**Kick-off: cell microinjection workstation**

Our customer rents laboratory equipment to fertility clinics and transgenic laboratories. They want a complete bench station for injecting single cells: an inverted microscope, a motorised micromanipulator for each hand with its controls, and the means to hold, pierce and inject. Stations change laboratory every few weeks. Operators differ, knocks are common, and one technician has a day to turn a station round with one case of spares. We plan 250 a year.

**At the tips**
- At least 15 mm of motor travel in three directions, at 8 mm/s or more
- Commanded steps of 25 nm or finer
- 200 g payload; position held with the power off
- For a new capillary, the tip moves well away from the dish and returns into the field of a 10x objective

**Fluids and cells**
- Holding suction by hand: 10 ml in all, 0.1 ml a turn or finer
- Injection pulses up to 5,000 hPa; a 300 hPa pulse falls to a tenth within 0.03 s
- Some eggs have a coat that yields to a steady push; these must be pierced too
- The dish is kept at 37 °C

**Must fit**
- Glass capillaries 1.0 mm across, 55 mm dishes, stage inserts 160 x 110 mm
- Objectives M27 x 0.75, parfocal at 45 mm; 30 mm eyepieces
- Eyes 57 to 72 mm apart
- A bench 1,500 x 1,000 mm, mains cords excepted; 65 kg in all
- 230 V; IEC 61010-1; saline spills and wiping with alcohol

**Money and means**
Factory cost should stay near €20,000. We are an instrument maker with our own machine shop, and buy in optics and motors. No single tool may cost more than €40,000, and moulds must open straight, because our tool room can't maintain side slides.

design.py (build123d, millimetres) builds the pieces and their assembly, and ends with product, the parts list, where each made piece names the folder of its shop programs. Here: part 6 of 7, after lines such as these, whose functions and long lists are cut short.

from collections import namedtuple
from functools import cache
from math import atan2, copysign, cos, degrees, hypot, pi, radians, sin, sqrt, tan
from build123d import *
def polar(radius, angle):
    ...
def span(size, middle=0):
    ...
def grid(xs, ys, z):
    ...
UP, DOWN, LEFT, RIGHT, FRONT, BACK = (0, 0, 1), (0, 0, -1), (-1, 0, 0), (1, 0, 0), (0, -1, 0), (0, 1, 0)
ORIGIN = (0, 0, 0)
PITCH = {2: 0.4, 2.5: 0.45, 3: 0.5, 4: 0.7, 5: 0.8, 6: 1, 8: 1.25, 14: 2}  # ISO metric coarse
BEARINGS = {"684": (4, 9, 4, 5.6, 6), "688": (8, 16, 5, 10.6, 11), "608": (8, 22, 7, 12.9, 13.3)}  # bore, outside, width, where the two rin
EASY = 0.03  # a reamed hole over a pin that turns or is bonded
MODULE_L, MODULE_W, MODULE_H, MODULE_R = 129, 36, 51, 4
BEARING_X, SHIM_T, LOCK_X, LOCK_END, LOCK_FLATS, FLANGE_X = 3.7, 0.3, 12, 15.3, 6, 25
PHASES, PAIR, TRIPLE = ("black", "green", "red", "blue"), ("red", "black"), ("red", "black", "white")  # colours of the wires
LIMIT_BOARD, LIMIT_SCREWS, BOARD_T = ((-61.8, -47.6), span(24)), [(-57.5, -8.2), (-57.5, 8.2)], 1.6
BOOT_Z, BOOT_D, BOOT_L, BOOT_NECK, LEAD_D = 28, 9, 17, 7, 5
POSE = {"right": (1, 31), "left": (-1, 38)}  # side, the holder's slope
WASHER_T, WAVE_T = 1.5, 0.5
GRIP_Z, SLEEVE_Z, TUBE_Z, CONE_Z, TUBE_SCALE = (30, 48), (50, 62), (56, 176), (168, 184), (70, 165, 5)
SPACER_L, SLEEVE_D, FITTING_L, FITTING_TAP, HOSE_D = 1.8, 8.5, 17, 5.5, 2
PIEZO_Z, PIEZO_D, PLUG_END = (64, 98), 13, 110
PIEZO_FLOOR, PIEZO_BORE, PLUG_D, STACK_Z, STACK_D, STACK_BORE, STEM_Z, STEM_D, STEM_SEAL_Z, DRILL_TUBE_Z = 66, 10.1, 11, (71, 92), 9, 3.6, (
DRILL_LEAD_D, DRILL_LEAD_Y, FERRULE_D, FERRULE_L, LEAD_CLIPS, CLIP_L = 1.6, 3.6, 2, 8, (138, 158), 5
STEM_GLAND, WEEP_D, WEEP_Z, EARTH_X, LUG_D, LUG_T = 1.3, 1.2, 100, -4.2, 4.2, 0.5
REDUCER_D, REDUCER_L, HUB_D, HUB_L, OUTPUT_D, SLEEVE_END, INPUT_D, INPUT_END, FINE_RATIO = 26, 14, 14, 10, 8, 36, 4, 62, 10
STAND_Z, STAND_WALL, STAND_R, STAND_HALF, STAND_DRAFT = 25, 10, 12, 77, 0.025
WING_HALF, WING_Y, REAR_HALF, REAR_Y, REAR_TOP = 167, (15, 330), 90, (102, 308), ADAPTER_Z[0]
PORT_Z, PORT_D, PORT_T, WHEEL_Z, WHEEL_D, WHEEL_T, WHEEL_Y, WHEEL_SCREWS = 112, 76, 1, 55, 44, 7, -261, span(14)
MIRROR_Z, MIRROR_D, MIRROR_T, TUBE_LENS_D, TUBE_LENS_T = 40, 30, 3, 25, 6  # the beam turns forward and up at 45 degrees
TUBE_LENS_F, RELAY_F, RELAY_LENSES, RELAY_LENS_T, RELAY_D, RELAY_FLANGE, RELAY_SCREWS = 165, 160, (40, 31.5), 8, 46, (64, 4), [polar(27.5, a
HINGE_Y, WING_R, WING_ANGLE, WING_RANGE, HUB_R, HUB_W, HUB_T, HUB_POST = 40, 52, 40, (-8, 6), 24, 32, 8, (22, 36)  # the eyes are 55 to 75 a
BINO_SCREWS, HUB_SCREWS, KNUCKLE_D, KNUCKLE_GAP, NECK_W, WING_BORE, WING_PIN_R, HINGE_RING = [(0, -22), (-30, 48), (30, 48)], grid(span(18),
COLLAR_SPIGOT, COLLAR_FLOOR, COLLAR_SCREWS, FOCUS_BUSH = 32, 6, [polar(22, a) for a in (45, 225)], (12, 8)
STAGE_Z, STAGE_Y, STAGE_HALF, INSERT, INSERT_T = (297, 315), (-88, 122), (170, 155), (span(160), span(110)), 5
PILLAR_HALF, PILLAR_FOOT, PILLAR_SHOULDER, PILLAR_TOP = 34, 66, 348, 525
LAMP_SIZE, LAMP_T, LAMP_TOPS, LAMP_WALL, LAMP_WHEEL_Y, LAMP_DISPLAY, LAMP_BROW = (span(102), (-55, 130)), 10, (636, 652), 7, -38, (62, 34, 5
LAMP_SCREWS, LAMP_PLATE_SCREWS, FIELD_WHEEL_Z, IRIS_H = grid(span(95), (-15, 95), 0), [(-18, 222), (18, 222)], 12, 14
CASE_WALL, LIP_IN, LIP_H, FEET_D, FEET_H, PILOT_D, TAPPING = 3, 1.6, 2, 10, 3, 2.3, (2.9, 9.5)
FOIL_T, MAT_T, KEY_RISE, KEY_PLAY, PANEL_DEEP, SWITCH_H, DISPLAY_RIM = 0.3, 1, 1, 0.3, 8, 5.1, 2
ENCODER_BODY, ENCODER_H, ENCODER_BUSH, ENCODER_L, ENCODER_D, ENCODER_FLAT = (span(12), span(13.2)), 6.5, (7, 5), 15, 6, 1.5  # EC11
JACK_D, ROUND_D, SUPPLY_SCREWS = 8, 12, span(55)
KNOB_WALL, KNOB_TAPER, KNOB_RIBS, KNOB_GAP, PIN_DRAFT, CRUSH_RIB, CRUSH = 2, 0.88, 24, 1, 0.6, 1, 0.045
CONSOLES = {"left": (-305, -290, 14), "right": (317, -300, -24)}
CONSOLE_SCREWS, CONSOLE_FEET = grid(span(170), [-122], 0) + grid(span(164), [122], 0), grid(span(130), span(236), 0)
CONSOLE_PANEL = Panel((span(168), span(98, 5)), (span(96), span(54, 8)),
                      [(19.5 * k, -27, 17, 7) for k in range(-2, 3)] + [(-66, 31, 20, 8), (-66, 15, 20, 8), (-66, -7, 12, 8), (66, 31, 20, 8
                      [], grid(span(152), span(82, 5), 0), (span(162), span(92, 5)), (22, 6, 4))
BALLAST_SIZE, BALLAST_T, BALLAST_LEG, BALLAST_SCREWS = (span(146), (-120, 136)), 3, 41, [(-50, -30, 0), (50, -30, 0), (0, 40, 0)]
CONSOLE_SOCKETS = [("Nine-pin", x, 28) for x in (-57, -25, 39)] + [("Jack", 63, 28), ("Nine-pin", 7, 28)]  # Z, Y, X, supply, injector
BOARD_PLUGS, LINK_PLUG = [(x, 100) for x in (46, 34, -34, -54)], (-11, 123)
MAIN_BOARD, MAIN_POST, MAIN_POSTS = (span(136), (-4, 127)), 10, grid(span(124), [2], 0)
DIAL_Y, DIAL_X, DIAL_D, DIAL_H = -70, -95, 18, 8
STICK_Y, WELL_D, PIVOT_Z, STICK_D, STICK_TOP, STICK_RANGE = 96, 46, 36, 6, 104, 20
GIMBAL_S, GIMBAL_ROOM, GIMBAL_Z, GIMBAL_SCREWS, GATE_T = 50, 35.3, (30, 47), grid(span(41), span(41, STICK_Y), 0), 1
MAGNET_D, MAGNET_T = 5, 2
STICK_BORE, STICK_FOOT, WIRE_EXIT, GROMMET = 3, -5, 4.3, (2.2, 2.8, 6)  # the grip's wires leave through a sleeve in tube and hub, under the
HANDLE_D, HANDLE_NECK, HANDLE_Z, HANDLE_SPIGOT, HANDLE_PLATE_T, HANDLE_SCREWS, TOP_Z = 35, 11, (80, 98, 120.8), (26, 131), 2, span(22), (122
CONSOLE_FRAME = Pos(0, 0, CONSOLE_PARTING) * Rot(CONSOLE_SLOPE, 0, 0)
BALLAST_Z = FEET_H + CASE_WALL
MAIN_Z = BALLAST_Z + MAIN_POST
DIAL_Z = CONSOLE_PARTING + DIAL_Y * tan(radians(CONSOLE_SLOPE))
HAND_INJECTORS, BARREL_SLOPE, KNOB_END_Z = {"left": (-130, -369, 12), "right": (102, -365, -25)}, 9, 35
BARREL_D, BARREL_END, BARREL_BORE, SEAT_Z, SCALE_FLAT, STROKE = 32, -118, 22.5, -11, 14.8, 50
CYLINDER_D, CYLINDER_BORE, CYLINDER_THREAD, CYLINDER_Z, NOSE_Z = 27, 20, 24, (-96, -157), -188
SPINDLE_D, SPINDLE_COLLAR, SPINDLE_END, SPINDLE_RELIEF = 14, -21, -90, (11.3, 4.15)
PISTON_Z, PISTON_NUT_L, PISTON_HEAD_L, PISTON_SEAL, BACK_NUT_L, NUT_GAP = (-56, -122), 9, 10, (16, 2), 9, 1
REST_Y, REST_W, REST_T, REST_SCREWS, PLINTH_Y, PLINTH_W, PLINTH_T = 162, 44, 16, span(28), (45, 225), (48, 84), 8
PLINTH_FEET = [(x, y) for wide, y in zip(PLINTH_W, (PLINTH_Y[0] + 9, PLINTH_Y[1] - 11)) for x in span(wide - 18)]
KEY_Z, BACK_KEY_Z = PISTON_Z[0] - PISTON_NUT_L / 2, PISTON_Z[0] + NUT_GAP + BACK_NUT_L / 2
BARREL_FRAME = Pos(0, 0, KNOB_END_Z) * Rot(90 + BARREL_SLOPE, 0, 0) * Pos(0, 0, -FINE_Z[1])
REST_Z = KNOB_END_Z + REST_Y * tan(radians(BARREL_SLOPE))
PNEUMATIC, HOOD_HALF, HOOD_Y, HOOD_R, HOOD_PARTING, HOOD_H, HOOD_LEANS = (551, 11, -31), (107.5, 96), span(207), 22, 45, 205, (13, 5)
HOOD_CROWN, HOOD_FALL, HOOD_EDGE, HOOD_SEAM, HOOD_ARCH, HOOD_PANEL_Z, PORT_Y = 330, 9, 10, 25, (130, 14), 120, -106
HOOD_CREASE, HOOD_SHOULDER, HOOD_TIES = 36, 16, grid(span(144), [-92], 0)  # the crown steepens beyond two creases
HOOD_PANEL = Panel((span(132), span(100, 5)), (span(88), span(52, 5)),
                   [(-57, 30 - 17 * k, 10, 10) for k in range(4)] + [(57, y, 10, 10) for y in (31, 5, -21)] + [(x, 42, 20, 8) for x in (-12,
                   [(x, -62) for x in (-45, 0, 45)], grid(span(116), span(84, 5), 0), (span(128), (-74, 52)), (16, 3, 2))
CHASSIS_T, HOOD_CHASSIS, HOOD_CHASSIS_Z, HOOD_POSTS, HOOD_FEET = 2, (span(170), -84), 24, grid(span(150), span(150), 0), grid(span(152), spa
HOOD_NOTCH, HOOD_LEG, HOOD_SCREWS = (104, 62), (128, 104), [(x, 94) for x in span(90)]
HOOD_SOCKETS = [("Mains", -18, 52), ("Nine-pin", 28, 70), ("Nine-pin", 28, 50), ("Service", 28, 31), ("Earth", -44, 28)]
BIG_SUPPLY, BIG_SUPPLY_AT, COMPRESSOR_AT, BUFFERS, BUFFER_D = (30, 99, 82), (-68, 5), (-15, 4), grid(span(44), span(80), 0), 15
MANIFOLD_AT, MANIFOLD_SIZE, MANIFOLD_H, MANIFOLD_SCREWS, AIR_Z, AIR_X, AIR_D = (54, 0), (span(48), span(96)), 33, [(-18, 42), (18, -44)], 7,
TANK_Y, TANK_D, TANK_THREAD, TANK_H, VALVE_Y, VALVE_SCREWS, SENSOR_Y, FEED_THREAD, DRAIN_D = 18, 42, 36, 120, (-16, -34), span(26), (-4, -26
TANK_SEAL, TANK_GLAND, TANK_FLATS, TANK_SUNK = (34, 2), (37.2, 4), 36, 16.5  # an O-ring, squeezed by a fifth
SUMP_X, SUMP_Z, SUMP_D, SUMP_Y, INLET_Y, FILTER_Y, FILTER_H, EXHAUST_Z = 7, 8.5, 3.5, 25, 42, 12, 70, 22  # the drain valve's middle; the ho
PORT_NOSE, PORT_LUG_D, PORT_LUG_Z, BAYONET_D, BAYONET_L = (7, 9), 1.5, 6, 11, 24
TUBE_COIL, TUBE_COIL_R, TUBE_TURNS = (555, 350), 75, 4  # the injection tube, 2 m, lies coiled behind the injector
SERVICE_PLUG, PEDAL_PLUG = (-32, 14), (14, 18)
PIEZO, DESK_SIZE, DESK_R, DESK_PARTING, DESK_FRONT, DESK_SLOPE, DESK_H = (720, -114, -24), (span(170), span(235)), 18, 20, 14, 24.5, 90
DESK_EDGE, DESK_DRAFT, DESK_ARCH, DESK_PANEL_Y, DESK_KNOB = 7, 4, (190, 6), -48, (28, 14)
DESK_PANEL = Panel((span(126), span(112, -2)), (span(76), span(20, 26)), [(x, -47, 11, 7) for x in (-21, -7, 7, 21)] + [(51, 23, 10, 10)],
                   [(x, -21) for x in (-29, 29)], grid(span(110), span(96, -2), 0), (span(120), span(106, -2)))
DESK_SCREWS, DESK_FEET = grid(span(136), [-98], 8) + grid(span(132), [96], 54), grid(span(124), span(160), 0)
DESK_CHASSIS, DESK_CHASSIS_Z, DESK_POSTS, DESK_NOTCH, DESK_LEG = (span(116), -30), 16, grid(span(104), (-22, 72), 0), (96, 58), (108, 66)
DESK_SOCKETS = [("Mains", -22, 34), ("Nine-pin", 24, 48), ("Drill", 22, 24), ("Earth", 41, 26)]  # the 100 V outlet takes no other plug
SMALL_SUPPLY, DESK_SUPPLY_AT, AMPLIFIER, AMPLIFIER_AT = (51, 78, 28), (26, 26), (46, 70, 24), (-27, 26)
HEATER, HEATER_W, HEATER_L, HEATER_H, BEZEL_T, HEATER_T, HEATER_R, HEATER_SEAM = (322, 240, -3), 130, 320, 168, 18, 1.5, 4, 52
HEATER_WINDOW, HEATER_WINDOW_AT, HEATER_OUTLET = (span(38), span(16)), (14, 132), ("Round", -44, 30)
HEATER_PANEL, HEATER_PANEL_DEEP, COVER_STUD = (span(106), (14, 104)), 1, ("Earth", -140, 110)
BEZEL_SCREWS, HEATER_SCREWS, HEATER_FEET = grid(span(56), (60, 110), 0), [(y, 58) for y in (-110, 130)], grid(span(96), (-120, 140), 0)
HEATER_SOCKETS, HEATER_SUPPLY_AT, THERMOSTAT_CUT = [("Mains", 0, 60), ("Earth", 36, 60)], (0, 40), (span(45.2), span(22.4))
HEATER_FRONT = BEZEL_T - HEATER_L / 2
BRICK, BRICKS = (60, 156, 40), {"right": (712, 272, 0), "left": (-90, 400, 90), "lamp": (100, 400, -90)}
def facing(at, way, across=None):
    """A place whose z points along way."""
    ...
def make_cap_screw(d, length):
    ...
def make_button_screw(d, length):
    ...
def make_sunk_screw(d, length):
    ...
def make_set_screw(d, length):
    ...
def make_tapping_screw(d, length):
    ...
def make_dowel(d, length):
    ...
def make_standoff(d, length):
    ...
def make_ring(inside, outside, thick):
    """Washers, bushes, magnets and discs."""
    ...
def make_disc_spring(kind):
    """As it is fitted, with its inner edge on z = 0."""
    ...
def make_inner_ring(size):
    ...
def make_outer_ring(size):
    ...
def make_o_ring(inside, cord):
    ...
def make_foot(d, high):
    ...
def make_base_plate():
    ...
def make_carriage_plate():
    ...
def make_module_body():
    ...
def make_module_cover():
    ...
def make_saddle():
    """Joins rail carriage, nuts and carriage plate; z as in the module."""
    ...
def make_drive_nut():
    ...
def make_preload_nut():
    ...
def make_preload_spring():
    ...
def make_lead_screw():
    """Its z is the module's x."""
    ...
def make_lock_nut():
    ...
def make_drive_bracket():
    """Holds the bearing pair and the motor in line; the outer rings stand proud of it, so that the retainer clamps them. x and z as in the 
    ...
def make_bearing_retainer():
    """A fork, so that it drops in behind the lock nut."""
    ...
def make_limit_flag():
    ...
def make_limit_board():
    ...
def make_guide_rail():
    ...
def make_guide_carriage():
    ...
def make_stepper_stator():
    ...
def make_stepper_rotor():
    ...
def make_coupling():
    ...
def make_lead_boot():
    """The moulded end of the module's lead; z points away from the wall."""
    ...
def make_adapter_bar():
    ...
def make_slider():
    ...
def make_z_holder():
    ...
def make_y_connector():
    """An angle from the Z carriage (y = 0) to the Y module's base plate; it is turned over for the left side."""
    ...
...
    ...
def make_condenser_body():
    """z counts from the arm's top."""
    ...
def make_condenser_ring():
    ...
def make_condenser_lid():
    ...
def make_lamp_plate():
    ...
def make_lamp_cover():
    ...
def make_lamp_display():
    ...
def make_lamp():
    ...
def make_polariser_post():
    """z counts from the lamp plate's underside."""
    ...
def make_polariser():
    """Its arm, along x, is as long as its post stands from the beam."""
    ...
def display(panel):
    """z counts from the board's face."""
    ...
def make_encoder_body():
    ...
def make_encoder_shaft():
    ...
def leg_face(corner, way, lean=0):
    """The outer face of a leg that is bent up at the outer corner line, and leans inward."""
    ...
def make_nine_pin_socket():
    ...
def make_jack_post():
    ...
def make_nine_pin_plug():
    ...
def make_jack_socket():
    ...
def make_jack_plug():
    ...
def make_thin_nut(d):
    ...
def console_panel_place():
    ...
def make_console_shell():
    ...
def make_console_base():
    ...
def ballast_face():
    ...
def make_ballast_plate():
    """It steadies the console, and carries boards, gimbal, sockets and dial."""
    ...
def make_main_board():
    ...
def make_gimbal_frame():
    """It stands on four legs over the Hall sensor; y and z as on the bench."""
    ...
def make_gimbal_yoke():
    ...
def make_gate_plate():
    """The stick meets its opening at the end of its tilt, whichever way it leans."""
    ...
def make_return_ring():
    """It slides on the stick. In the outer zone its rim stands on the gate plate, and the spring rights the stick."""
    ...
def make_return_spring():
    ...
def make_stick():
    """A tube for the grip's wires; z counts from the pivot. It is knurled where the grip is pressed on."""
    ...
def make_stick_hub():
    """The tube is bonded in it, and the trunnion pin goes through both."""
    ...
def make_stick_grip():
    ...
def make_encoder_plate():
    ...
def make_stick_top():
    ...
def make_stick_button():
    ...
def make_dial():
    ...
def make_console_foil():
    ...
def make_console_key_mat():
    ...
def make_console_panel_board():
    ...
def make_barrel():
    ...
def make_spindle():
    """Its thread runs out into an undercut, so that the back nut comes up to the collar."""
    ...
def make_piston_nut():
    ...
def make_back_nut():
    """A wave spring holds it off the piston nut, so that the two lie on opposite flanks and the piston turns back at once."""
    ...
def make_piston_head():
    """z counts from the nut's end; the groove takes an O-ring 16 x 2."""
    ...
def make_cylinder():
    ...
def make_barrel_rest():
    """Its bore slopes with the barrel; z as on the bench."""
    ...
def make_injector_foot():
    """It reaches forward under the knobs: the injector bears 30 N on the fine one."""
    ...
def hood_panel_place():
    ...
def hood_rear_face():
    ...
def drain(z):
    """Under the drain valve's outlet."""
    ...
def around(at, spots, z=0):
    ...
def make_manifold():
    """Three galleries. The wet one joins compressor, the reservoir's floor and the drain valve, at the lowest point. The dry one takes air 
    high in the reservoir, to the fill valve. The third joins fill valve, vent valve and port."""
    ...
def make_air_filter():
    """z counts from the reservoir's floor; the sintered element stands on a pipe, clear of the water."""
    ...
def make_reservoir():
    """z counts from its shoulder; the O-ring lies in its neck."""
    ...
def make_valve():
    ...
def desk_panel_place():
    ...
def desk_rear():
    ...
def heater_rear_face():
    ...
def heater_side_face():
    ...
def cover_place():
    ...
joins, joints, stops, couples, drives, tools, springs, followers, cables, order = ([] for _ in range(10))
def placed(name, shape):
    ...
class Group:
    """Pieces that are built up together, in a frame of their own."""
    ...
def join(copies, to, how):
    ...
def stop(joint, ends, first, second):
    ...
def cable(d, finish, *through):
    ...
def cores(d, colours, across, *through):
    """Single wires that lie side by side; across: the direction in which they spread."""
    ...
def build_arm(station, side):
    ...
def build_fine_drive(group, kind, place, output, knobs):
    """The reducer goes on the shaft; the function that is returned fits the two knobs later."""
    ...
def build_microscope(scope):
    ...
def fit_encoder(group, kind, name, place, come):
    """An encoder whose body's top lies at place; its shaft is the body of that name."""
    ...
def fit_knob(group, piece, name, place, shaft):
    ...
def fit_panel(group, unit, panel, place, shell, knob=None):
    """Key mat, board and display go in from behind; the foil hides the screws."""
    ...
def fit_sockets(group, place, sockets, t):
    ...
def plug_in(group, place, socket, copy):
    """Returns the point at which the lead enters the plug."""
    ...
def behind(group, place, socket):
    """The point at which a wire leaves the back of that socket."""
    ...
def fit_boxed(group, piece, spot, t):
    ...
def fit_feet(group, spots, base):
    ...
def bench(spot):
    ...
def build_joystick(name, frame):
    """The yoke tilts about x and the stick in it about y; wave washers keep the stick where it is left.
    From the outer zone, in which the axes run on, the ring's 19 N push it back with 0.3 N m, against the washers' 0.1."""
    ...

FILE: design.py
def build_console(station, side):
    """Returns the points at which the three module leads, the supply's lead and, on the right, the injector's link end."""
    name, frame, face = f"{side} console", bench(CONSOLES[side]), Pos(0, 0, BALLAST_Z) * ballast_face()
    works = Group(f"{name} works", frame, "stand")
    plate = works.put("Ballast plate", (0, 0, BALLAST_Z))
    join(works.put_all("Board post", [(x, y, BALLAST_Z) for x, y, _ in MAIN_POSTS + GIMBAL_SCREWS], DOWN, 20, way=UP), plate, "press")
    works.put("Main board", (0, 0, MAIN_Z))
    works.screws("Button", 3, 5, [(x, y, MAIN_Z + BOARD_T) for x, y, _ in MAIN_POSTS])
    sockets = fit_sockets(works, face, CONSOLE_SOCKETS, BALLAST_T)
    dial = facing((DIAL_X + BALLAST_T, DIAL_Y, DIAL_Z), LEFT, BACK)
    _, shaft = fit_encoder(works, "Encoder", f"{side} dial", dial, RIGHT)
    gimbal, handle = build_joystick(f"{side} stick", frame)
    works.take(gimbal, UP, 30)
    works.screws("Button", 3, 35, [(x, y, GIMBAL_Z[1] + GATE_T) for x, y, _ in GIMBAL_SCREWS])
    lid = Group(f"{name} top", frame, "stand")
    fit_panel(lid, "Console", CONSOLE_PANEL, CONSOLE_FRAME * console_panel_place(), lid.put("Console shell", CONSOLE_FRAME))
    console, normal = Group(name, frame, "stand"), Plane(CONSOLE_FRAME).z_dir
    base = console.put("Console base", CONSOLE_FRAME)
    console.take(works, UP, 70)
    console.screws("Button", 3, 6, [(x, y, FEET_H) for x, y, _ in BALLAST_SCREWS], DOWN)
    console.take(handle, UP, 40)  # its wires are drawn through the stick and plugged in while the console is open
    console.take(lid, UP, 130)
    console.screws("Tapping", *TAPPING, [(CONSOLE_FRAME * Pos(x, y, -2)).position for x, y, _ in CONSOLE_SCREWS], -normal, travel=70)
    fit_knob(console, "Dial", f"{side} dial", dial * Pos(0, 0, ENCODER_L + KNOB_WALL + 1 - DIAL_H), shaft)
    fit_feet(console, CONSOLE_FEET, base)
    ends = [plug_in(console, face, socket, copy) for socket, copy in zip(CONSOLE_SOCKETS, sockets if side == "right" else sockets[:-1])]
    station.take(console, UP, 30)

    on_board = lambda x, y: console.via((x, y, MAIN_Z + BOARD_T), DOWN)
    for socket, (x, y) in zip(CONSOLE_SOCKETS, BOARD_PLUGS):
        cable(3, "grey plastic", behind(console, face, socket), console.via((x, 114, 34), FRONT), console.via((x, y + 4, 29), (0, -1, -1)), on_board(x, y))
    cores(0.8, TRIPLE, console.way(RIGHT), behind(console, face, CONSOLE_SOCKETS[-1]), console.via((LINK_PLUG[0] + 1, LINK_PLUG[1] + 1, 28), DOWN), on_board(*LINK_PLUG))
    cores(1, ["grey"] * 4, console.way(RIGHT), console.via((CONSOLE_FRAME * console_panel_place() * Pos(0, 42, -CASE_WALL - PANEL_DEEP - BOARD_T)).position, DOWN), console.via((0, -12, 21), BACK),
          console.via((0, 2, 26), BACK), on_board(0, 10))
    cores(0.8, TRIPLE, console.way(UP), console.via((DIAL_X + BALLAST_T + ENCODER_H, DIAL_Y, DIAL_Z - 4), RIGHT), console.via((-68, -50, 16), BACK), console.via((-48, -2, 25), BACK), on_board(-48, 10))
    # The grip's wires run down inside the stick, and leave it next to the pivot, where they move 3 mm; a slack loop under the yoke takes that up.
    stick, from_pivot = f"{side} stick x", lambda x, y, z, along, body=None: console.via((x, STICK_Y + y, PIVOT_Z + z), along, body)
    cores(0.45, TRIPLE + ("blue",), console.way(BACK), console.via((0, STICK_Y, HANDLE_SPIGOT[1] - ENCODER_H), DOWN, stick), from_pivot(0, 0, WIRE_EXIT + 2, DOWN, stick),
          from_pivot(2, 0, WIRE_EXIT, RIGHT, stick), from_pivot(7, 0, WIRE_EXIT, RIGHT, stick), from_pivot(8.6, 0, WIRE_EXIT - 1.8, DOWN, stick), from_pivot(9.8, 0, -4, DOWN, f"{side} stick y"),
          from_pivot(14, 4, -12, (0.5, 1, -0.5)), from_pivot(9, 17, -11, (-1, 1, 0.3)), from_pivot(2, 25, -11, (-1, 1, -0.8)), on_board(0, STICK_Y + 27))
    return ends


def build_hand_injector(station, side):
    """A turn of the coarse knob moves 0.63 ml. Returns the point at which the hose ends."""
    name, frame = f"{side} injector", bench(HAND_INJECTORS[side])
    turning, piston, floating = f"{name} knob", f"{name} piston", f"{name} back nut"
    core = Group(f"{name} spindle", frame * BARREL_FRAME, "stand")
    spindle = core.put("Spindle", body=turning)
    core.bearing("608", Pos(0, 0, SEAT_Z - BEARINGS["608"][2]), turning, UP)
    second = core.put("Back nut", ORIGIN, DOWN, 60, floating)
    core.put("Nut spring", (0, 0, PISTON_Z[0]), DOWN, 60, piston)
    nut = core.put("Piston nut", ORIGIN, DOWN, 60, piston)
    head = core.put("Piston head", (0, 0, PISTON_Z[1]), DOWN, 20, piston)
    join(head, nut, "glue")
    core.put("Piston seal", (0, 0, PISTON_Z[1] - PISTON_HEAD_L / 2), DOWN, 15, piston)
    pump = Group(f"{name} barrel", frame * BARREL_FRAME, "stand")
    pump.put("Barrel")
    pump.take(core, DOWN, 130)
    for z, body in ((KEY_Z, piston), (BACK_KEY_Z, floating)):  # the front one is the scale's pointer
        pump.screws("Cap", 3, 4, [(0, BARREL_BORE / 2 - 0.05, z)], BACK, body)
    _, fit_knobs = build_fine_drive(pump, "Injector", Rot(0, 0, -90), turning, ("Coarse knob", "Fine knob"))
    pump.screws("Set", 4, 3, [(0, -REDUCER_D / 2 - 3, REDUCER_L / 2)], FRONT)
    cylinder = pump.put("Cylinder", ORIGIN, DOWN, 50)
    pump.put("Hose fitting", facing((0, 0, NOSE_Z), DOWN), DOWN, 15)
    fit_knobs(pump)
    pump.joint(piston, "slide", piston, (0, 0, KEY_Z), DOWN, range=list(span(STROKE)))
    couples.append({"follows": turning, "drive": piston, "ratio": 360 / PITCH[SPINDLE_D], "between": [spindle, nut]})
    pump.joint(floating, "slide", floating, (0, 0, BACK_KEY_Z), DOWN, range=list(span(STROKE)))
    couples.append({"follows": floating, "drive": turning, "ratio": PITCH[SPINDLE_D] / 360, "between": [second, spindle]})
    stop(piston, [-STROKE / 2], second, spindle)
    stop(piston, [STROKE / 2], head, cylinder)
    injector = Group(name, frame, "stand")
    foot = injector.put("Injector foot", (0, 0, FEET_H))
    injector.put("Barrel rest", (0, REST_Y, 0))
    injector.screws("Sunk", 4, 16, grid(REST_SCREWS, [REST_Y], FEET_H), DOWN)
    fit_feet(injector, PLINTH_FEET, foot)
    injector.take(pump, Plane(BARREL_FRAME).z_dir, 130)
    injector.screws("Set", 4, 6, [(BARREL_D / 2 + 6, REST_Y, REST_Z)], RIGHT)
    station.take(injector, UP, 30)
    return pump.via((0, 0, NOSE_Z - FITTING_L), UP)


def turned_round(via):
    body, at, along = via
    return [body, at, [-v for v in along]]


def wire(group, d, colours, start, *points):
    """From a socket's back through (point, direction) pairs."""
    cores(d, colours, group.way(RIGHT), start, *(group.via(*point) for point in points))


def wire_mains(group, rear, sockets, *points):
    """Live and neutral from the fused inlet to the supply, and earth to its stud."""
    inlet, stud = sockets[0], sockets[-1]
    wire(group, 2, ("brown", "blue"), behind(group, rear, inlet), *points)
    cable(2, "green and yellow plastic", behind(group, rear, (inlet[0], inlet[1] + copysign(8, stud[1] - inlet[1]), inlet[2] - 10)), turned_round(behind(group, rear, stud)))


def build_pneumatic_injector(station):
    """The board holds the output's pressure by the currents of the two proportional valves; its sensor, oversampled, reads 0.5 hPa a step. The output side holds 3.5 ml with
    a hose. Wide open, the fill valve passes 25 ml/s from 8 bar: 300 hPa in 0.04 s. At a hundredth of that, a 5 ms step of the control is 0.4 hPa.
    The vent valve has 28 times its area, and ends a pulse: from 300 to 30 hPa in 0.016 s, which adds 2.3 hPa s to the dose.
    The reservoir is the water trap: the drain valve blows its floor clear for 0.2 s after each run of the compressor, and empties it at standby.
    For cultured cells, the injection tube is locked on the port and screwed into a holder, in place of the hand injector's hose."""
    frame, parting, floor = bench(PNEUMATIC), Pos(0, 0, HOOD_PARTING), HOOD_CHASSIS_Z + CHASSIS_T
    panel, rear = parting * hood_panel_place(), Pos(0, 0, HOOD_CHASSIS_Z) * hood_rear_face()
    air = Group("air block", frame * Pos(*MANIFOLD_AT, floor), "stand")
    air.put("Manifold")
    for valve, y in zip(("Fill valve", "Vent valve"), VALVE_Y):
        air.put(valve, (0, y, MANIFOLD_H))
    air.screws("Cap", 3, 18, grid(VALVE_SCREWS, VALVE_Y, MANIFOLD_H + 12))
    front, back = MANIFOLD_SIZE[1]
    air.put("Drain valve", facing((SUMP_X, back, SUMP_Z), BACK, RIGHT), BACK, 20)
    air.screws("Cap", 3, 18, [(SUMP_X + x, back + 12, SUMP_Z) for x in VALVE_SCREWS], BACK)
    air.put("Air filter", (AIR_X[0], FILTER_Y, MANIFOLD_H - TANK_SUNK), UP, 30)
    tank = Group("reservoir", air.frame * Pos(0, TANK_Y, MANIFOLD_H), "stand")
    tank.put("Reservoir")
    tank.put("Sealing ring", (0, 0, -1.6), DOWN, 20)
    air.take(tank, UP, 80)
    for sensor, x, y, way in zip(("Pressure sensor", "Output sensor"), reversed(MANIFOLD_SIZE[0]), SENSOR_Y, (RIGHT, LEFT)):
        air.put(sensor, facing((x, y, AIR_Z), way), way, 15)
    for piece, x in zip(("Gallery plug", "Feed fitting"), AIR_X):
        air.put(piece, facing((x, front, AIR_Z), FRONT), FRONT, 15)
    for x, z, way in zip(AIR_X, (MANIFOLD_H, 0), (UP, DOWN)):
        air.put("Hose fitting", facing((SUMP_X + x, INLET_Y, z), way), way, 15)
    works = Group("injector works", frame, "stand")
    works.put("Hood chassis", (0, 0, HOOD_CHASSIS_Z))
    sockets = fit_sockets(works, rear, HOOD_SOCKETS, CHASSIS_T)
    fit_boxed(works, "Large supply", (*BIG_SUPPLY_AT, floor), CHASSIS_T)
    works.put_all("Buffer", around(COMPRESSOR_AT, BUFFERS, floor))
    works.screws("Button", 4, 6, around(COMPRESSOR_AT, BUFFERS, HOOD_CHASSIS_Z), DOWN)
    works.put("Compressor", (*COMPRESSOR_AT, floor + BUFFER_D))
    works.screws("Button", 4, 6, around(COMPRESSOR_AT, BUFFERS, floor + BUFFER_D + 3), travel=12)
    works.take(air, UP, 150)
    works.screws("Button", 4, 8, around(MANIFOLD_AT, MANIFOLD_SCREWS, HOOD_CHASSIS_Z), DOWN)
    lid = Group("injector", frame, "stand")
    fit_panel(lid, "Injector", HOOD_PANEL, panel, lid.put("Hood", parting), "Injector knob")
    out = Plane(panel).z_dir
    lid.put("Pressure port", panel * Pos(0, PORT_Y), out, 30)
    lid.put("Round nut", panel * Pos(0, PORT_Y, -CASE_WALL) * Rot(180, 0, 0), -out, 20)
    unit = Group("pneumatic injector", frame, "stand")
    base = unit.put("Hood base", parting)
    unit.take(works, UP, 60)
    unit.screws("Tapping", *TAPPING, around(ORIGIN, HOOD_POSTS, floor))
    unit.take(lid, UP, 180)
    unit.screws("Button", 3, 6, [(rear * Pos(*spot, CASE_WALL)).position for spot in HOOD_SCREWS], Plane(rear).z_dir)
    unit.screws("Tapping", *TAPPING, around(ORIGIN, HOOD_TIES, HOOD_PARTING - 2), DOWN, travel=70)
    fit_feet(unit, HOOD_FEET, base)
    ends = [plug_in(unit, rear, socket, copy) for socket, copy in zip(HOOD_SOCKETS[:2], sockets)]
    station.take(unit, UP, 30)

    on_board = lambda x, y: ((panel * Pos(x, y, -CASE_WALL - PANEL_DEEP - BOARD_T)).position, out)
    (sx, sy), (mx, my), (cx, cy), top = BIG_SUPPLY_AT, MANIFOLD_AT, COMPRESSOR_AT, floor + BIG_SUPPLY[2] - 12
    wire_mains(unit, rear, HOOD_SOCKETS, ((-20, 64, 100), (-1, 0, 0.6)), ((sx + 14, sy + 48, top + 20), LEFT), ((sx + 4, sy + 44, top), DOWN))
    wire(unit, 1.8, PAIR, unit.via((sx - 8, sy + 44, top), UP), ((sx - 4, sy + 20, top + 30), FRONT), on_board(-44, -26))
    wire(unit, 1.8, PAIR, unit.via((cx, cy + 16, floor + BUFFER_D + 57), UP), ((cx - 28, cy, 140), FRONT), on_board(-32, -10))
    for k, y in enumerate(VALVE_Y):
        wire(unit, 1.2, PAIR, unit.via((mx, my + y, floor + MANIFOLD_H + 42), UP), ((mx - 8 * k, my + y - 6, 125), (0, -1, 1)), on_board(44 - 14 * k, -20))
    for s, y, x in zip((1, -1), SENSOR_Y, (42, 22)):
        side = mx + s * (MANIFOLD_SIZE[0][1] + 16)
        wire(unit, 0.8, TRIPLE, unit.via((side, my + y, floor + AIR_Z), (s, 0, 0.6)), ((side + s * 2, my + y - 8, 60), UP), on_board(x, -44))
    for k, (socket, colours, plug) in enumerate(zip(HOOD_SOCKETS[1:3], (TRIPLE, PAIR), ((-14, 14), PEDAL_PLUG))):
        wire(unit, 1, colours, behind(unit, rear, socket), ((-28 + 16 * k, 60, 130), UP), ((-14 + 14 * k, 10, 176), FRONT), on_board(*plug))
    wire(unit, 0.8, TRIPLE, behind(unit, rear, HOOD_SOCKETS[3]), ((-38, 62, 80), UP), ((-40, 50, 140), (0, -0.5, 1)), ((-32, 10, 172), FRONT), on_board(*SERVICE_PLUG))
    wire(unit, 1.2, PAIR, air.via((SUMP_X, back + 36, SUMP_Z + 7.5), UP), ((mx + 22, 62, 70), (0.5, -1, 0.6)), ((mx + 28, 10, 95), (0, -1, 0.4)), ((mx + 6, -40, 122), (-1, -0.5, 0.5)), on_board(16, -20))
    feed, work = air.via((SUMP_X + AIR_X[0], INLET_Y, MANIFOLD_H + FITTING_L), DOWN), air.via((AIR_X[1], front - FITTING_L, AIR_Z), FRONT)
    cable(HOSE_D, "white plastic", unit.via((cx, cy + 8, floor + BUFFER_D + 86), BACK), unit.via((34, 54, 122), (1, 0.1, -0.4)), feed)
    cable(HOSE_D, "white plastic", work, unit.via((36, -80, 42), LEFT), unit.via((10, -62, 58), LEFT), unit.via((panel * Pos(0, PORT_Y, -17)).position, out))
    cable(HOSE_D, "white plastic", unit.via(drain(floor - FITTING_L), DOWN), unit.via(drain(FEET_H - 1), DOWN))
    return ends


def lay_injection_tube(station):
    """It has the port's bayonet plug at one end and the holders' screw fitting at the other. Returns these two."""
    (x, y), pitch, floor, quarters = TUBE_COIL, 1.2 * HOSE_D, HOSE_D / 2, 4 * TUBE_TURNS
    plug = facing((x + TUBE_COIL_R + 8, y - 70, BAYONET_D / 2), BACK, RIGHT)
    fitting = facing((x - 10, y + 35, 5), RIGHT)
    ends = [station.put("Bayonet plug", plug), station.put("Hose fitting", fitting)]
    coil = [station.via(around(TUBE_COIL, [polar(TUBE_COIL_R - pitch * k / 4, 90 * k)], floor)[0], (*polar(1, 90 * k + 90), 0)) for k in range(quarters + 1)]
    cable(HOSE_D, "white plastic", station.via((plug * Pos(0, 0, BAYONET_L)).position, BACK), *coil, station.via((fitting * Pos(0, 0, FITTING_L)).position, LEFT))
    return ends

def build_piezo_controller(station):
    frame, parting, floor = bench(PIEZO), Pos(0, 0, DESK_PARTING), DESK_CHASSIS_Z + CHASSIS_T
    panel, rear = parting * desk_panel_place(), Pos(0, 0, DESK_CHASSIS_Z) * leg_face(desk_rear(), BACK, DESK_DRAFT)
    works = Group("piezo works", frame, "stand")
    works.put("Piezo chassis", (0, 0, DESK_CHASSIS_Z))
    sockets = fit_sockets(works, rear, DESK_SOCKETS, CHASSIS_T)
    fit_boxed(works, "Small supply", (*DESK_SUPPLY_AT, floor), CHASSIS_T)
    fit_boxed(works, "Piezo amplifier", (*AMPLIFIER_AT, floor), CHASSIS_T)
    lid = Group("piezo", frame, "stand")
    fit_panel(lid, "Piezo", DESK_PANEL, panel, lid.put("Piezo shell", parting), "Piezo knob")
    unit = Group("piezo controller", frame, "stand")
    base = unit.put("Piezo base", parting)
    unit.take(works, UP, 90)
    unit.screws("Tapping", *TAPPING, around(ORIGIN, DESK_POSTS, floor))
    unit.take(lid, UP, 90)
    unit.screws("Tapping", *TAPPING, [(x, y, DESK_PARTING + z - 2) for x, y, z in DESK_SCREWS], DOWN, travel=100)
    fit_feet(unit, DESK_FEET, base)
    ends = [plug_in(unit, rear, DESK_SOCKETS[k], sockets[k]) for k in (0, 2)]
    station.take(unit, UP, 30)

    on_board = lambda x: ((panel * Pos(x, 43, -CASE_WALL - PANEL_DEEP - BOARD_T)).position, Plane(panel).z_dir)
    supply = lambda x: (DESK_SUPPLY_AT[0] + x, DESK_SUPPLY_AT[1] + 34, floor + SMALL_SUPPLY[2] - 12)
    amplifier = lambda x: (AMPLIFIER_AT[0] + x, AMPLIFIER_AT[1] + 30, floor + AMPLIFIER[2] - 12)
    wire_mains(unit, rear, DESK_SOCKETS, (supply(6), DOWN))
    wire(unit, 1.5, PAIR, unit.via(supply(-16), UP), ((14, 30, 56), FRONT), on_board(26))
    wire(unit, 1.2, TRIPLE, unit.via(amplifier(14), UP), ((-14, 30, 54), FRONT), on_board(-14))
    wire(unit, 1.2, PAIR, behind(unit, rear, DESK_SOCKETS[2]), (amplifier(0), DOWN))
    cable(1.2, "green and yellow plastic", behind(unit, rear, DESK_SOCKETS[2]), turned_round(behind(unit, rear, DESK_SOCKETS[3])))
    wire(unit, 1, TRIPLE, behind(unit, rear, DESK_SOCKETS[1]), ((-30, 30, 58), FRONT), on_board(-32))
    return ends


def build_heater_controller(station):
    frame = bench(HEATER) * Pos(0, 0, FEET_H)
    front, rear = leg_face((0, HEATER_FRONT, 0), FRONT), heater_rear_face()
    panel = front * Pos(0, 0, BEZEL_T - HEATER_PANEL_DEEP)
    face = Group("heater front", frame, "stand")
    face.put("Heater bezel", front)
    outlet, = fit_sockets(face, panel, [HEATER_OUTLET], CASE_WALL - HEATER_PANEL_DEEP)
    unit = Group("heater controller", frame, "stand")
    sheet = unit.put("Heater chassis")
    inlet, _ = fit_sockets(unit, rear, HEATER_SOCKETS, HEATER_T)
    fit_boxed(unit, "Small supply", (*HEATER_SUPPLY_AT, HEATER_T), HEATER_T)
    unit.put("Thermostat", front * Pos(*HEATER_WINDOW_AT), FRONT, 100)
    unit.take(face, FRONT, 30)
    unit.screws("Tapping", *TAPPING, [(front * Pos(x, y, -HEATER_T)).position for x, y, _ in BEZEL_SCREWS], BACK, travel=120)
    lid = Group("heater cover", frame, "stand")
    lid.put("Heater cover", cover_place())
    fit_sockets(lid, heater_side_face(), [COVER_STUD], HEATER_T)
    unit.take(lid, UP, 120)
    for s in (-1, 1):
        unit.screws("Button", 3, 5, [(s * HEATER_W / 2, y, z) for y, z in HEATER_SCREWS], (s, 0, 0))
    join(unit.put_all("Foot", HEATER_FEET, DOWN, 10, way=UP), sheet, "glue")
    ends = [plug_in(unit, rear, HEATER_SOCKETS[0], inlet), plug_in(unit, panel, HEATER_OUTLET, outlet)]
    station.take(unit, UP, 30)

    supply = lambda x: (x, HEATER_SUPPLY_AT[1] + 34, HEATER_T + SMALL_SUPPLY[2] - 12)
    terminal = lambda x: ((HEATER_WINDOW_AT[0] + x, HEATER_FRONT + 85, HEATER_WINDOW_AT[1]), FRONT)
    wire_mains(unit, rear, HEATER_SOCKETS, (supply(10), DOWN))
    cable(2, "green and yellow plastic", behind(unit, rear, HEATER_SOCKETS[1]), unit.via((-30, 112, 85), UP), turned_round(behind(unit, heater_side_face(), COVER_STUD)))
    wire(unit, 1.8, PAIR, unit.via(supply(-12), UP), terminal(10))
    wire(unit, 3, ["black"], behind(unit, panel, HEATER_OUTLET), ((-40, -110, 32), BACK), ((-30, -25, 100), UP), terminal(-10))
    return ends


def lay_cables(station, arms, consoles, hoses, injector, piezo, heater):
    """Everything outside the cases. The leads hang behind the microscope and run forward on the bench."""
    via, lead, floor = station.via, "black rubber", LEAD_D / 2 + 0.2
    end_of = lambda name, s: (bench(BRICKS[name]) * Pos(0, s * (BRICK[1] / 2 + 14), BRICK[2] / 2)).position
    out_of = lambda name, s: via(end_of(name, s), end_of(name, s) - end_of(name, -s))
    for side, arm in arms.items():
        s = POSE[side][0]
        on_bench = {"right": lambda k: [via((212 + 7 * k, 130, floor), FRONT), via((236 + 9 * k, 0, floor), (0.5, -1, 0)), via((390 - 30 * k, -48 + 2 * k, 14), (0.7, -1, 0))],
                    "left": lambda k: [via((-205 - 7 * k, 130, floor), FRONT), via((-250 - 14 * k, 30, floor), (-1, -0.8, 0)), via((-330 - 32 * k, -28 - 6 * k, 12), (0.1, -1, 0))]}[side]
        hang = lambda k: [via((s * (186 + 8 * k), 310, 250), DOWN), via((s * (196 + 8 * k), 270, 50), (0, -0.5, -1))]
        boot = lambda axis: arm[axis].via((-MODULE_L / 2 - BOOT_L, 0, BOOT_Z), LEFT)
        cable(LEAD_D, lead, boot("z"), via((s * 126, 236, 484), (-0.2 * s, 1, -0.6)), via((s * 130, 312, 360), (0.2 * s, 0, -1)), *hang(0), *on_bench(0), consoles[side][0])
        cable(LEAD_D, lead, boot("y"), via((s * 192, 250, 400), (0, 1, -0.5)), via((s * 194, 308, 320), DOWN), *hang(1), *on_bench(1), consoles[side][1])
        cable(LEAD_D, lead, boot("x"), via((s * 270, 76, 358), (-0.1 * s, 1, -0.3)), via((s * 240, 260, 322), (-0.4 * s, 1, -0.5)), *hang(2), *on_bench(2), consoles[side][2])
        holder = arm["holder"]
        loop, past = {"right": (276, (204, -30, 140)), "left": (312, (-152, -40, 134))}[side]
        cable(HOSE_D, "white plastic", holder.via((0, 0, CONE_Z[1] + FITTING_L), UP), via((s * 244, -12, loop + 88), (s, 0, -1.5)), via((s * 270, -6, loop + 22), DOWN),
              via((s * 260, 6, loop), (-s, 1, 0)), via((s * 246, 34, loop + 22), (-0.3 * s, 1, 0.8)), via((s * 190, 170, 280), (-s, 1, -1)), via((s * 160, 150, 170), FRONT),
              via(past, (0.3 * s, -1, -0.1)), hoses[side])
    cable(3.5, lead, out_of("right", -1), via((640, 150, 2), LEFT), via((440, 100, 2), (-1, -1, 0)), via((384, -40, 8), (-0.5, -1, 0)), consoles["right"][3])
    cable(3.5, lead, out_of("left", 1), via((-260, 330, 2), FRONT), via((-400, 40, 2), (-0.5, -1, 0)), consoles["left"][3])
    cable(LEAD_D, lead, turned_round(injector[1]), via((585, 215, 30), (-1, 0.2, -0.8)), via((470, 150, floor), (-1, -1, 0)), via((410, 0, 10), (-0.4, -1, 0.1)), consoles["right"][4])
    plate = PILLAR_TOP + LAMP_T
    to_lamp = lambda x: [via((x, 306, 500), UP), via((x, 280, plate + 14), (0, -1, 0.2)), via((x, 200, plate + 8), FRONT), via((x, LAMP_SIZE[1][1], plate + 3), FRONT), via((x, 15, plate + IRIS_H + 6), FRONT)]
    cable(3, lead, via((0, WHEEL_Y + 7, STAND_Z + 12), BACK), via((-48, -170, 44), BACK), via((-48, 20, 48), BACK), via((0, 310, 60), BACK), via((0, 338, 61), BACK), via((-2, 352, 150), UP), *to_lamp(-2.2))
    cable(4, lead, out_of("lamp", -1), via((14, 345, 150), UP), *to_lamp(1.8))
    drill = arms["right"]["holder"]
    along = [drill.via((0, DRILL_LEAD_Y + rise, z), UP) for rise, z in ((0, STACK_Z[1]), (0, PLUG_END + 0.5), (1.2, 116), (1.2, 131), (0, LEAD_CLIPS[0]), (0, LEAD_CLIPS[1] + CLIP_L))]
    # The drill's screened lead has three cores: two end on the stack's electrodes, and the earth core leaves the sheath for its lug.
    cable(0.6, "green and yellow plastic", drill.via((-0.6, DRILL_LEAD_Y + 1, PLUG_END + 5), (-1, 0, -0.2)), drill.via((EARTH_X, LUG_D / 2 + 1, PLUG_END + 3), DOWN))
    cable(DRILL_LEAD_D, "white plastic", *along, drill.via((-3, 11, 184), (-0.3, 0.2, 1)), via((196, -14, 420), (1, 0, -0.4)), via((236, 4, 310), DOWN), via((226, 20, 110), (0.3, 0, -1)),
          via((410, 60, 1), (1, 0.7, 0)), via((640, 170, 1), RIGHT), via((760, 90, 16), (0, -1, 0)), piezo[1])
    cable(3, lead, via((INSERT[0][1] - 3, 32, STAGE_Z[1]), (1, 0, 0.5)), via((95, 32, STAGE_Z[1] + 2), RIGHT), via((165, 28, STAGE_Z[1] + 2), RIGHT), via((190, 26, 300), (1, 0, -1.5)), via((225, -10, 110), DOWN), heater[1])
    for start, x, y, *bends in ((injector[0], 645, 240), (piezo[0], 665, 260, via((720, 140, 12), (-1, 0.4, 0))), (heater[0], 340, 520)):
        cable(7, lead, turned_round(start), *bends, via((x, y, 3.7), BACK), via((x, 560, 3.7), BACK))
    for name, s, x in (("right", 1, 680), ("left", -1, 30), ("lamp", 1, 240)):
        cable(6, lead, out_of(name, s), via((x, 480, 3.2), BACK), via((x, 560, 3.2), BACK))


if __name__ == "__main__":
    station = Group("station", Location(), "stand")
    build_microscope(station)
    arms = {side: build_arm(station, side) for side in POSE}
    consoles = {side: build_console(station, side) for side in POSE}
    hoses = {side: build_hand_injector(station, side) for side in POSE}
    leads = build_pneumatic_injector(station), build_piezo_controller(station), build_heater_controller(station)
    for name, spot in BRICKS.items():
        station.put("Lamp supply" if name == "lamp" else "Desk supply", bench(spot))
    lay_cables(station, arms, consoles, hoses, *leads)
    tube_ends = lay_injection_tube(station)

    assembly = Compound(children=[
        *placed("Stand", make_stand()),  # Stand
        *placed("Tube housing", make_tube_housing()),  # Tube housing
        *placed("Tube knob", make_tube_knob()),  # Tube knob
        *placed("Binocular body", make_binocular_body()),  # Binocular body
        *placed("Beam splitter", make_beam_splitter()),  # Beam splitter
        *placed("Hinge prism", make_rhomboid(HINGE_Y)),  # Hinge prism
        *placed("Wing prism", make_rhomboid(WING_R)),  # Wing prism
        *placed("Prism cover", make_prism_cover()),  # Prism cover
        *placed("Hinge ring", make_hinge_ring()),  # Hinge ring
        *placed("Hinge spring", make_ring(32.5, 40, KNUCKLE_GAP)),  # Hinge spring
        *placed("Cap screw 4x25", make_cap_screw(4, 25)),  # Cap screw 4x25
        *placed("Binocular hub", make_binocular_hub()),  # Binocular hub
        *placed("Prism housing", make_prism_housing()),  # Prism housing
        *placed("Prism lid", make_prism_lid()),  # Prism lid
        *placed("Eyepiece", make_eyepiece()),  # Eyepiece
        *placed("Eye lens", make_eye_lens()),  # Eye lens
        *placed("Cap screw 4x16", make_cap_screw(4, 16)),  # Cap screw 4x16
        *placed("Tube lens", make_tube_lens()),  # Tube lens
        *placed("Relay tube", make_relay_tube()),  # Relay tube
        *placed("First relay lens", make_ring(0, RELAY_LENSES[0], RELAY_LENS_T)),  # First relay lens
        *placed("Second relay lens", make_ring(0, RELAY_LENSES[1], RELAY_LENS_T)),  # Second relay lens
        *placed("Cap screw 3x10", make_cap_screw(3, 10)),  # Cap screw 3x10
        *placed("Port cover", make_port_cover()),  # Port cover
        *placed("Focus post", make_focus_post()),  # Focus post
        *placed("Guide rail", make_guide_rail()),  # Guide rail
        *placed("Guide carriage", make_guide_carriage()),  # Guide carriage
        *placed("Cap screw 3x8", make_cap_screw(3, 8)),  # Cap screw 3x8
        *placed("Focus slide", make_focus_slide()),  # Focus slide
        *placed("Focus nut", make_focus_nut()),  # Focus nut
        *placed("Focus screw", make_focus_screw()),  # Focus screw
        *placed("Focus stop", make_ring(3.2, 9, 1)),  # Focus stop
        *placed("Cap screw 3x16", make_cap_screw(3, 16)),  # Cap screw 3x16
        *placed("Nosepiece arm", make_nosepiece_arm()),  # Nosepiece arm
        *placed("Cap screw 4x12", make_cap_screw(4, 12)),  # Cap screw 4x12
        *placed("Nosepiece base", make_nosepiece_base()),  # Nosepiece base
        *placed("Nosepiece turret", make_nosepiece_turret()),  # Nosepiece turret
        *placed("Cap screw 4x20", make_cap_screw(4, 20)),  # Cap screw 4x20
        *placed("Objective", make_objective()),  # Objective
        *placed("Cap screw 5x20", make_cap_screw(5, 20)),  # Cap screw 5x20
        *placed("Focus bush", make_ring(OUTPUT_D + EASY, *FOCUS_BUSH)),  # Focus bush
        *placed("Bevel case", make_bevel_case()),  # Bevel case
        *placed("Bevel input", make_bevel_input()),  # Bevel input
        *placed("Bevel output", make_bevel_output()),  # Bevel output
        *placed("Focus shaft", make_focus_shaft()),  # Focus shaft
        *placed("Focus reducer case", make_reducer_case()),  # Focus reducer case
        *placed("Focus reducer carrier", make_reducer_carrier()),  # Focus reducer carrier
        *placed("Focus reducer input", make_reducer_input()),  # Focus reducer input
        *placed("Set screw 3x3", make_set_screw(3, 3)),  # Set screw 3x3
        *placed("Focus collar", make_focus_collar()),  # Focus collar
        *placed("Set screw 4x16", make_set_screw(4, 16)),  # Set screw 4x16
        *placed("Dowel 3x12", make_dowel(3, 12)),  # Dowel 3x12
        *placed("Coarse focus knob", make_coarse_knob()),  # Coarse focus knob
        *placed("Set screw 4x12", make_set_screw(4, 12)),  # Set screw 4x12
        *placed("Fine focus knob", make_fine_knob()),  # Fine focus knob
        *placed("Set screw 3x10", make_set_screw(3, 10)),  # Set screw 3x10
        *placed("Wave washer 8", make_ring(8.4, 16, WAVE_T)),  # Wave washer 8
        *placed("Bottom plate", make_bottom_plate()),  # Bottom plate
        *placed("Mirror holder", make_mirror_holder()),  # Mirror holder
        *placed("Sunk screw 3x12", make_sunk_screw(3, 12)),  # Sunk screw 3x12
        *placed("Cap screw 4x8", make_cap_screw(4, 8)),  # Cap screw 4x8
        *placed("Mirror", make_ring(0, MIRROR_D - 2, MIRROR_T)),  # Mirror
        *placed("Light wheel body", make_thumbwheel_body(WHEEL_Z - STAND_Z)),  # Light wheel body
        *placed("Light wheel", make_thumbwheel()),  # Light wheel
        *placed("Sunk screw 3x8", make_sunk_screw(3, 8)),  # Sunk screw 3x8
        *placed("Rear foot", make_rear_foot()),  # Rear foot
        *placed("Cap screw 5x12", make_cap_screw(5, 12)),  # Cap screw 5x12
        *placed("Cap screw 4x10", make_cap_screw(4, 10)),  # Cap screw 4x10
        *placed("Front foot", make_front_foot()),  # Front foot
        *placed("Foot damper", make_foot_damper()),  # Foot damper
        *placed("Foot sole", make_foot_sole()),  # Foot sole
        *placed("Stage", make_stage()),  # Stage
        *placed("Heated frame", make_heated_frame()),  # Heated frame
        *placed("Heated glass", make_heated_glass()),  # Heated glass
        *placed("Stage spacer", make_ring(5.3, 14, STAGE_Z[0] - REAR_TOP)),  # Stage spacer
        *placed("Cap screw 5x25", make_cap_screw(5, 25)),  # Cap screw 5x25
        *placed("Guide base", make_guide_base()),  # Guide base
        *placed("Guide slide", make_guide_slide()),  # Guide slide
        *placed("Guide collar", make_guide_collar()),  # Guide collar
        *placed("Guide knobs", make_guide_knobs()),  # Guide knobs
        *placed("Guide frame", make_guide_frame()),  # Guide frame
        *placed("Dish", make_dish()),  # Dish
        *placed("Adapter bar", make_adapter_bar()),  # Adapter bar
        *placed("Pillar", make_pillar()),  # Pillar
        *placed("Condenser rail", make_condenser_rail()),  # Condenser rail
        *placed("Condenser runner", make_condenser_runner()),  # Condenser runner
        *placed("Condenser carrier", make_condenser_carrier()),  # Condenser carrier
        *placed("Condenser arm", make_condenser_arm()),  # Condenser arm
        *placed("Condenser rack", make_condenser_rack()),  # Condenser rack
        *placed("Condenser pinion", make_condenser_pinion()),  # Condenser pinion
        *placed("Condenser shaft", make_condenser_shaft()),  # Condenser shaft
        *placed("Pinion bush", make_pinion_bush()),  # Pinion bush
        *placed("Dowel 2x8", make_dowel(2, 8)),  # Dowel 2x8
        *placed("Brake washer", make_ring(5.3, 10, 1)),  # Brake washer
        *placed("Wave washer 5", make_ring(5.3, 10, WAVE_T)),  # Wave washer 5
        *placed("Brake nut", make_brake_nut()),  # Brake nut
        *placed("Sunk screw 3x25", make_sunk_screw(3, 25)),  # Sunk screw 3x25
        *placed("Centring plate", make_centring_plate()),  # Centring plate
        *placed("Set screw 4x20", make_set_screw(4, 20)),  # Set screw 4x20
        *placed("Condenser body", make_condenser_body()),  # Condenser body
        *placed("Condenser ring", make_condenser_ring()),  # Condenser ring
        *placed("Condenser lid", make_condenser_lid()),  # Condenser lid
        *placed("Carrier knob", make_carrier_knob()),  # Carrier knob
        *placed("Lamp plate", make_lamp_plate()),  # Lamp plate
        *placed("Field wheel body", make_field_iris()),  # Field wheel body
        *placed("Field wheel", make_thumbwheel()),  # Field wheel
        *placed("Lamp", make_lamp()),  # Lamp
        *placed("Polariser post", make_polariser_post()),  # Polariser post
        *placed("Polariser", make_polariser()),  # Polariser
        *placed("Lamp cover", make_lamp_cover()),  # Lamp cover
        *placed("Lamp display", make_lamp_display()),  # Lamp display
        *placed("Cap screw 6x20", make_cap_screw(6, 20)),  # Cap screw 6x20
        *placed("Cap screw 6x70", make_cap_screw(6, 70)),  # Cap screw 6x70
        *placed("Module body", make_module_body()),  # Module body
        *placed("Cap screw 3x6", make_cap_screw(3, 6)),  # Cap screw 3x6
        *placed("Limit board", make_limit_board()),  # Limit board
        *placed("Cap screw 2x5", make_cap_screw(2, 5)),  # Cap screw 2x5
        *placed("Lead boot", make_lead_boot()),  # Lead boot
        *placed("Lead screw", make_lead_screw()),  # Lead screw
        *placed("Bearing 684 inner ring", make_inner_ring("684")),  # Bearing 684 inner ring
        *placed("Bearing 684 outer ring", make_outer_ring("684")),  # Bearing 684 outer ring
        *placed("Bearing shim", make_ring(7, 8.9, SHIM_T)),  # Bearing shim
        *placed("Lock nut", make_lock_nut()),  # Lock nut
        *placed("Drive bracket", make_drive_bracket()),  # Drive bracket
        *placed("Bearing retainer", make_bearing_retainer()),  # Bearing retainer
        *placed("Coupling", make_coupling()),  # Coupling
        *placed("Stepper stator", make_stepper_stator()),  # Stepper stator
        *placed("Stepper rotor", make_stepper_rotor()),  # Stepper rotor
        *placed("Cap screw 2.5x6", make_cap_screw(2.5, 6)),  # Cap screw 2.5x6
        *placed("Set screw 2.5x3", make_set_screw(2.5, 3)),  # Set screw 2.5x3
        *placed("Preload nut", make_preload_nut()),  # Preload nut
        *placed("Preload spring", make_preload_spring()),  # Preload spring
        *placed("Drive nut", make_drive_nut()),  # Drive nut
        *placed("Base plate", make_base_plate()),  # Base plate
        *placed("Button screw 2.5x10", make_button_screw(2.5, 10)),  # Button screw 2.5x10
        *placed("Saddle", make_saddle()),  # Saddle
        *placed("Limit flag", make_limit_flag()),  # Limit flag
        *placed("Cap screw 2x4", make_cap_screw(2, 4)),  # Cap screw 2x4
        *placed("Cap screw 3x12", make_cap_screw(3, 12)),  # Cap screw 3x12
        *placed("Module cover", make_module_cover()),  # Module cover
        *placed("Carriage plate", make_carriage_plate()),  # Carriage plate
        *placed("Slider", make_slider()),  # Slider
        *placed("Z holder", make_z_holder()),  # Z holder
        *placed("Y connector", make_y_connector()),  # Y connector
        *placed("Upper joint", make_upper_joint()),  # Upper joint
        *placed("Bearing 688 inner ring", make_inner_ring("688")),  # Bearing 688 inner ring
        *placed("Bearing 688 outer ring", make_outer_ring("688")),  # Bearing 688 outer ring
        *placed("Hard dowel 3x8", make_dowel(3, 8)),  # Hard dowel 3x8
        *placed("Detent spring", make_detent_spring()),  # Detent spring
        *placed("Detent leaf", make_detent_leaf()),  # Detent leaf
        *placed("Button screw 2.5x6", make_button_screw(2.5, 6)),  # Button screw 2.5x6
        *placed("Detent ball", make_detent_ball()),  # Detent ball
        *placed("Stop plate", make_stop_plate()),  # Stop plate
        *placed("Lower joint", make_lower_joint()),  # Lower joint
        *placed("Turntable", make_turntable()),  # Turntable
        *placed("Sunk screw 3x10", make_sunk_screw(3, 10)),  # Sunk screw 3x10
        *placed("Hard dowel 3x12", make_dowel(3, 12)),  # Hard dowel 3x12
        *placed("Pivot spring", make_disc_spring("Pivot")),  # Pivot spring
        *placed("Pivot washer", make_ring(4.3, 16, WASHER_T)),  # Pivot washer
        *placed("Button screw 4x8", make_button_screw(4, 8)),  # Button screw 4x8
        *placed("Swivel cap", make_swivel_cap()),  # Swivel cap
        *placed("Cap screw 3x30", make_cap_screw(3, 30)),  # Cap screw 3x30
        *placed("Head block", make_head_block()),  # Head block
        *placed("Hard dowel 3x5", make_dowel(3, 5)),  # Hard dowel 3x5
        *placed("Head disc", make_head_disc()),  # Head disc
        *placed("E clip", make_e_clip()),  # E clip
        *placed("Thumbscrew", make_thumbscrew()),  # Thumbscrew
        *placed("Holder tube", make_holder_tube()),  # Holder tube
        *placed("Drill tube", make_drill_tube()),  # Drill tube
        *placed("Jaw seat", make_jaw_seat()),  # Jaw seat
        *placed("Clamp jaw", make_clamp_jaw()),  # Clamp jaw
        *placed("Stop washer", make_stop_washer()),  # Stop washer
        *placed("Knurled sleeve", make_knurled_sleeve()),  # Knurled sleeve
        *placed("Piezo housing", make_piezo_housing()),  # Piezo housing
        *placed("Piezo ram", make_piezo_ram()),  # Piezo ram
        *placed("Piezo stem", make_piezo_stem()),  # Piezo stem
        *placed("Piezo stack", make_ring(STACK_BORE, STACK_D, STACK_Z[1] - STACK_Z[0])),  # Piezo stack
        *placed("Stack sleeve", make_ring(STACK_D, PIEZO_BORE - 0.1, STACK_Z[1] - STACK_Z[0] - 0.2)),  # Stack sleeve
        *placed("Stack liner", make_ring(STEM_D, STACK_BORE - 0.1, STACK_Z[1] - STACK_Z[0] - 0.2)),  # Stack liner
        *placed("Earth lug", make_earth_lug()),  # Earth lug
        *placed("Piezo spring", make_disc_spring("Piezo")),  # Piezo spring
        *placed("Stem seal", make_o_ring(STEM_D, 1)),  # Stem seal
        *placed("Screen ferrule", make_ring(DRILL_LEAD_D, FERRULE_D, FERRULE_L)),  # Screen ferrule
        *placed("Lead clip", make_lead_clip()),  # Lead clip
        *placed("Piezo plug", make_piezo_plug()),  # Piezo plug
        *placed("Hose fitting", make_hose_fitting()),  # Hose fitting
        *placed("Grip head", make_grip_head()),  # Grip head
        *placed("Grip seal", make_o_ring(1, 1)),  # Grip seal
        *placed("Seal spacer", make_seal_spacer()),  # Seal spacer
        *placed("Capillary", make_capillary()),  # Capillary
        *placed("Locking knob", make_locking_knob()),  # Locking knob
        *placed("Rear cone", make_rear_cone()),  # Rear cone
        *placed("Ballast plate", make_ballast_plate()),  # Ballast plate
        *placed("Board post", make_ring(3, 4.2, MAIN_POST)),  # Board post
        *placed("Main board", make_main_board()),  # Main board
        *placed("Button screw 3x5", make_button_screw(3, 5)),  # Button screw 3x5
        *placed("Nine-pin socket", make_nine_pin_socket()),  # Nine-pin socket
        *placed("Jack post", make_jack_post()),  # Jack post
        *placed("Jack socket", make_jack_socket()),  # Jack socket
        *placed("Jack nut", make_thin_nut(JACK_D)),  # Jack nut
        *placed("Encoder body", make_encoder_body()),  # Encoder body
        *placed("Encoder shaft", make_encoder_shaft()),  # Encoder shaft
        *placed("Gimbal yoke", make_gimbal_yoke()),  # Gimbal yoke
        *placed("Stick", make_stick()),  # Stick
        *placed("Stick hub", make_stick_hub()),  # Stick hub
        *placed("Magnet", make_ring(0, MAGNET_D, MAGNET_T)),  # Magnet
        *placed("Wave washer 4", make_ring(4.3, 9, WAVE_T)),  # Wave washer 4
        *placed("Dowel 4x24", make_dowel(4, 24)),  # Dowel 4x24
        *placed("Wire grommet", make_ring(*GROMMET)),  # Wire grommet
        *placed("Gimbal frame", make_gimbal_frame()),  # Gimbal frame
        *placed("Dowel 4x12", make_dowel(4, 12)),  # Dowel 4x12
        *placed("Gate plate", make_gate_plate()),  # Gate plate
        *placed("Return ring", make_return_ring()),  # Return ring

        *placed("Return spring", make_return_spring()),  # Return spring
        *placed("Encoder plate", make_encoder_plate()),  # Encoder plate
        *placed("Stick grip", make_stick_grip()),  # Stick grip
        *placed("Tapping screw 2.2x6.5", make_tapping_screw(2.2, 6.5)),  # Tapping screw 2.2x6.5
        *placed("Stick top", make_stick_top()),  # Stick top
        *placed("Stick button", make_stick_button()),  # Stick button
        *placed("Button screw 3x35", make_button_screw(3, 35)),  # Button screw 3x35
        *placed("Console shell", make_console_shell()),  # Console shell
        *placed("Console key mat", make_console_key_mat()),  # Console key mat
        *placed("Panel post", make_standoff(3, PANEL_DEEP)),  # Panel post
        *placed("Sunk screw 3x6", make_sunk_screw(3, 6)),  # Sunk screw 3x6
        *placed("Console panel board", make_console_panel_board()),  # Console panel board
        *placed("Console display", display(CONSOLE_PANEL)),  # Console display
        *placed("Console foil", make_console_foil()),  # Console foil
        *placed("Console base", make_console_base()),  # Console base
        *placed("Button screw 3x6", make_button_screw(3, 6)),  # Button screw 3x6
        *placed("Tapping screw 2.9x9.5", make_tapping_screw(2.9, 9.5)),  # Tapping screw 2.9x9.5
        *placed("Dial", make_dial()),  # Dial
        *placed("Foot", make_foot(FEET_D, FEET_H)),  # Foot
        *placed("Nine-pin plug", make_nine_pin_plug()),  # Nine-pin plug
        *placed("Jack plug", make_jack_plug()),  # Jack plug
        *placed("Spindle", make_spindle()),  # Spindle
        *placed("Bearing 608 inner ring", make_inner_ring("608")),  # Bearing 608 inner ring
        *placed("Bearing 608 outer ring", make_outer_ring("608")),  # Bearing 608 outer ring
        *placed("Piston nut", make_piston_nut()),  # Piston nut
        *placed("Back nut", make_back_nut()),  # Back nut
        *placed("Nut spring", make_ring(15, 21, NUT_GAP)),  # Nut spring
        *placed("Piston head", make_piston_head()),  # Piston head
        *placed("Piston seal", make_o_ring(*PISTON_SEAL)),  # Piston seal
        *placed("Barrel", make_barrel()),  # Barrel
        *placed("Cap screw 3x4", make_cap_screw(3, 4)),  # Cap screw 3x4
        *placed("Injector reducer case", make_reducer_case()),  # Injector reducer case
        *placed("Injector reducer carrier", make_reducer_carrier()),  # Injector reducer carrier
        *placed("Injector reducer input", make_reducer_input()),  # Injector reducer input
        *placed("Set screw 4x3", make_set_screw(4, 3)),  # Set screw 4x3
        *placed("Cylinder", make_cylinder()),  # Cylinder
        *placed("Coarse knob", make_coarse_knob()),  # Coarse knob
        *placed("Fine knob", make_fine_knob()),  # Fine knob
        *placed("Injector foot", make_injector_foot()),  # Injector foot
        *placed("Barrel rest", make_barrel_rest()),  # Barrel rest
        *placed("Sunk screw 4x16", make_sunk_screw(4, 16)),  # Sunk screw 4x16
        *placed("Set screw 4x6", make_set_screw(4, 6)),  # Set screw 4x6
        *placed("Manifold", make_manifold()),  # Manifold
        *placed("Fill valve", make_valve()),  # Fill valve
        *placed("Vent valve", make_valve()),  # Vent valve
        *placed("Drain valve", make_valve()),  # Drain valve
        *placed("Air filter", make_air_filter()),  # Air filter
        *placed("Gallery plug", make_set_screw(FEED_THREAD, 6)),  # Gallery plug
        *placed("Cap screw 3x18", make_cap_screw(3, 18)),  # Cap screw 3x18
        *placed("Sealing ring", make_o_ring(*TANK_SEAL)),  # Sealing ring
        *placed("Reservoir", make_reservoir()),  # Reservoir
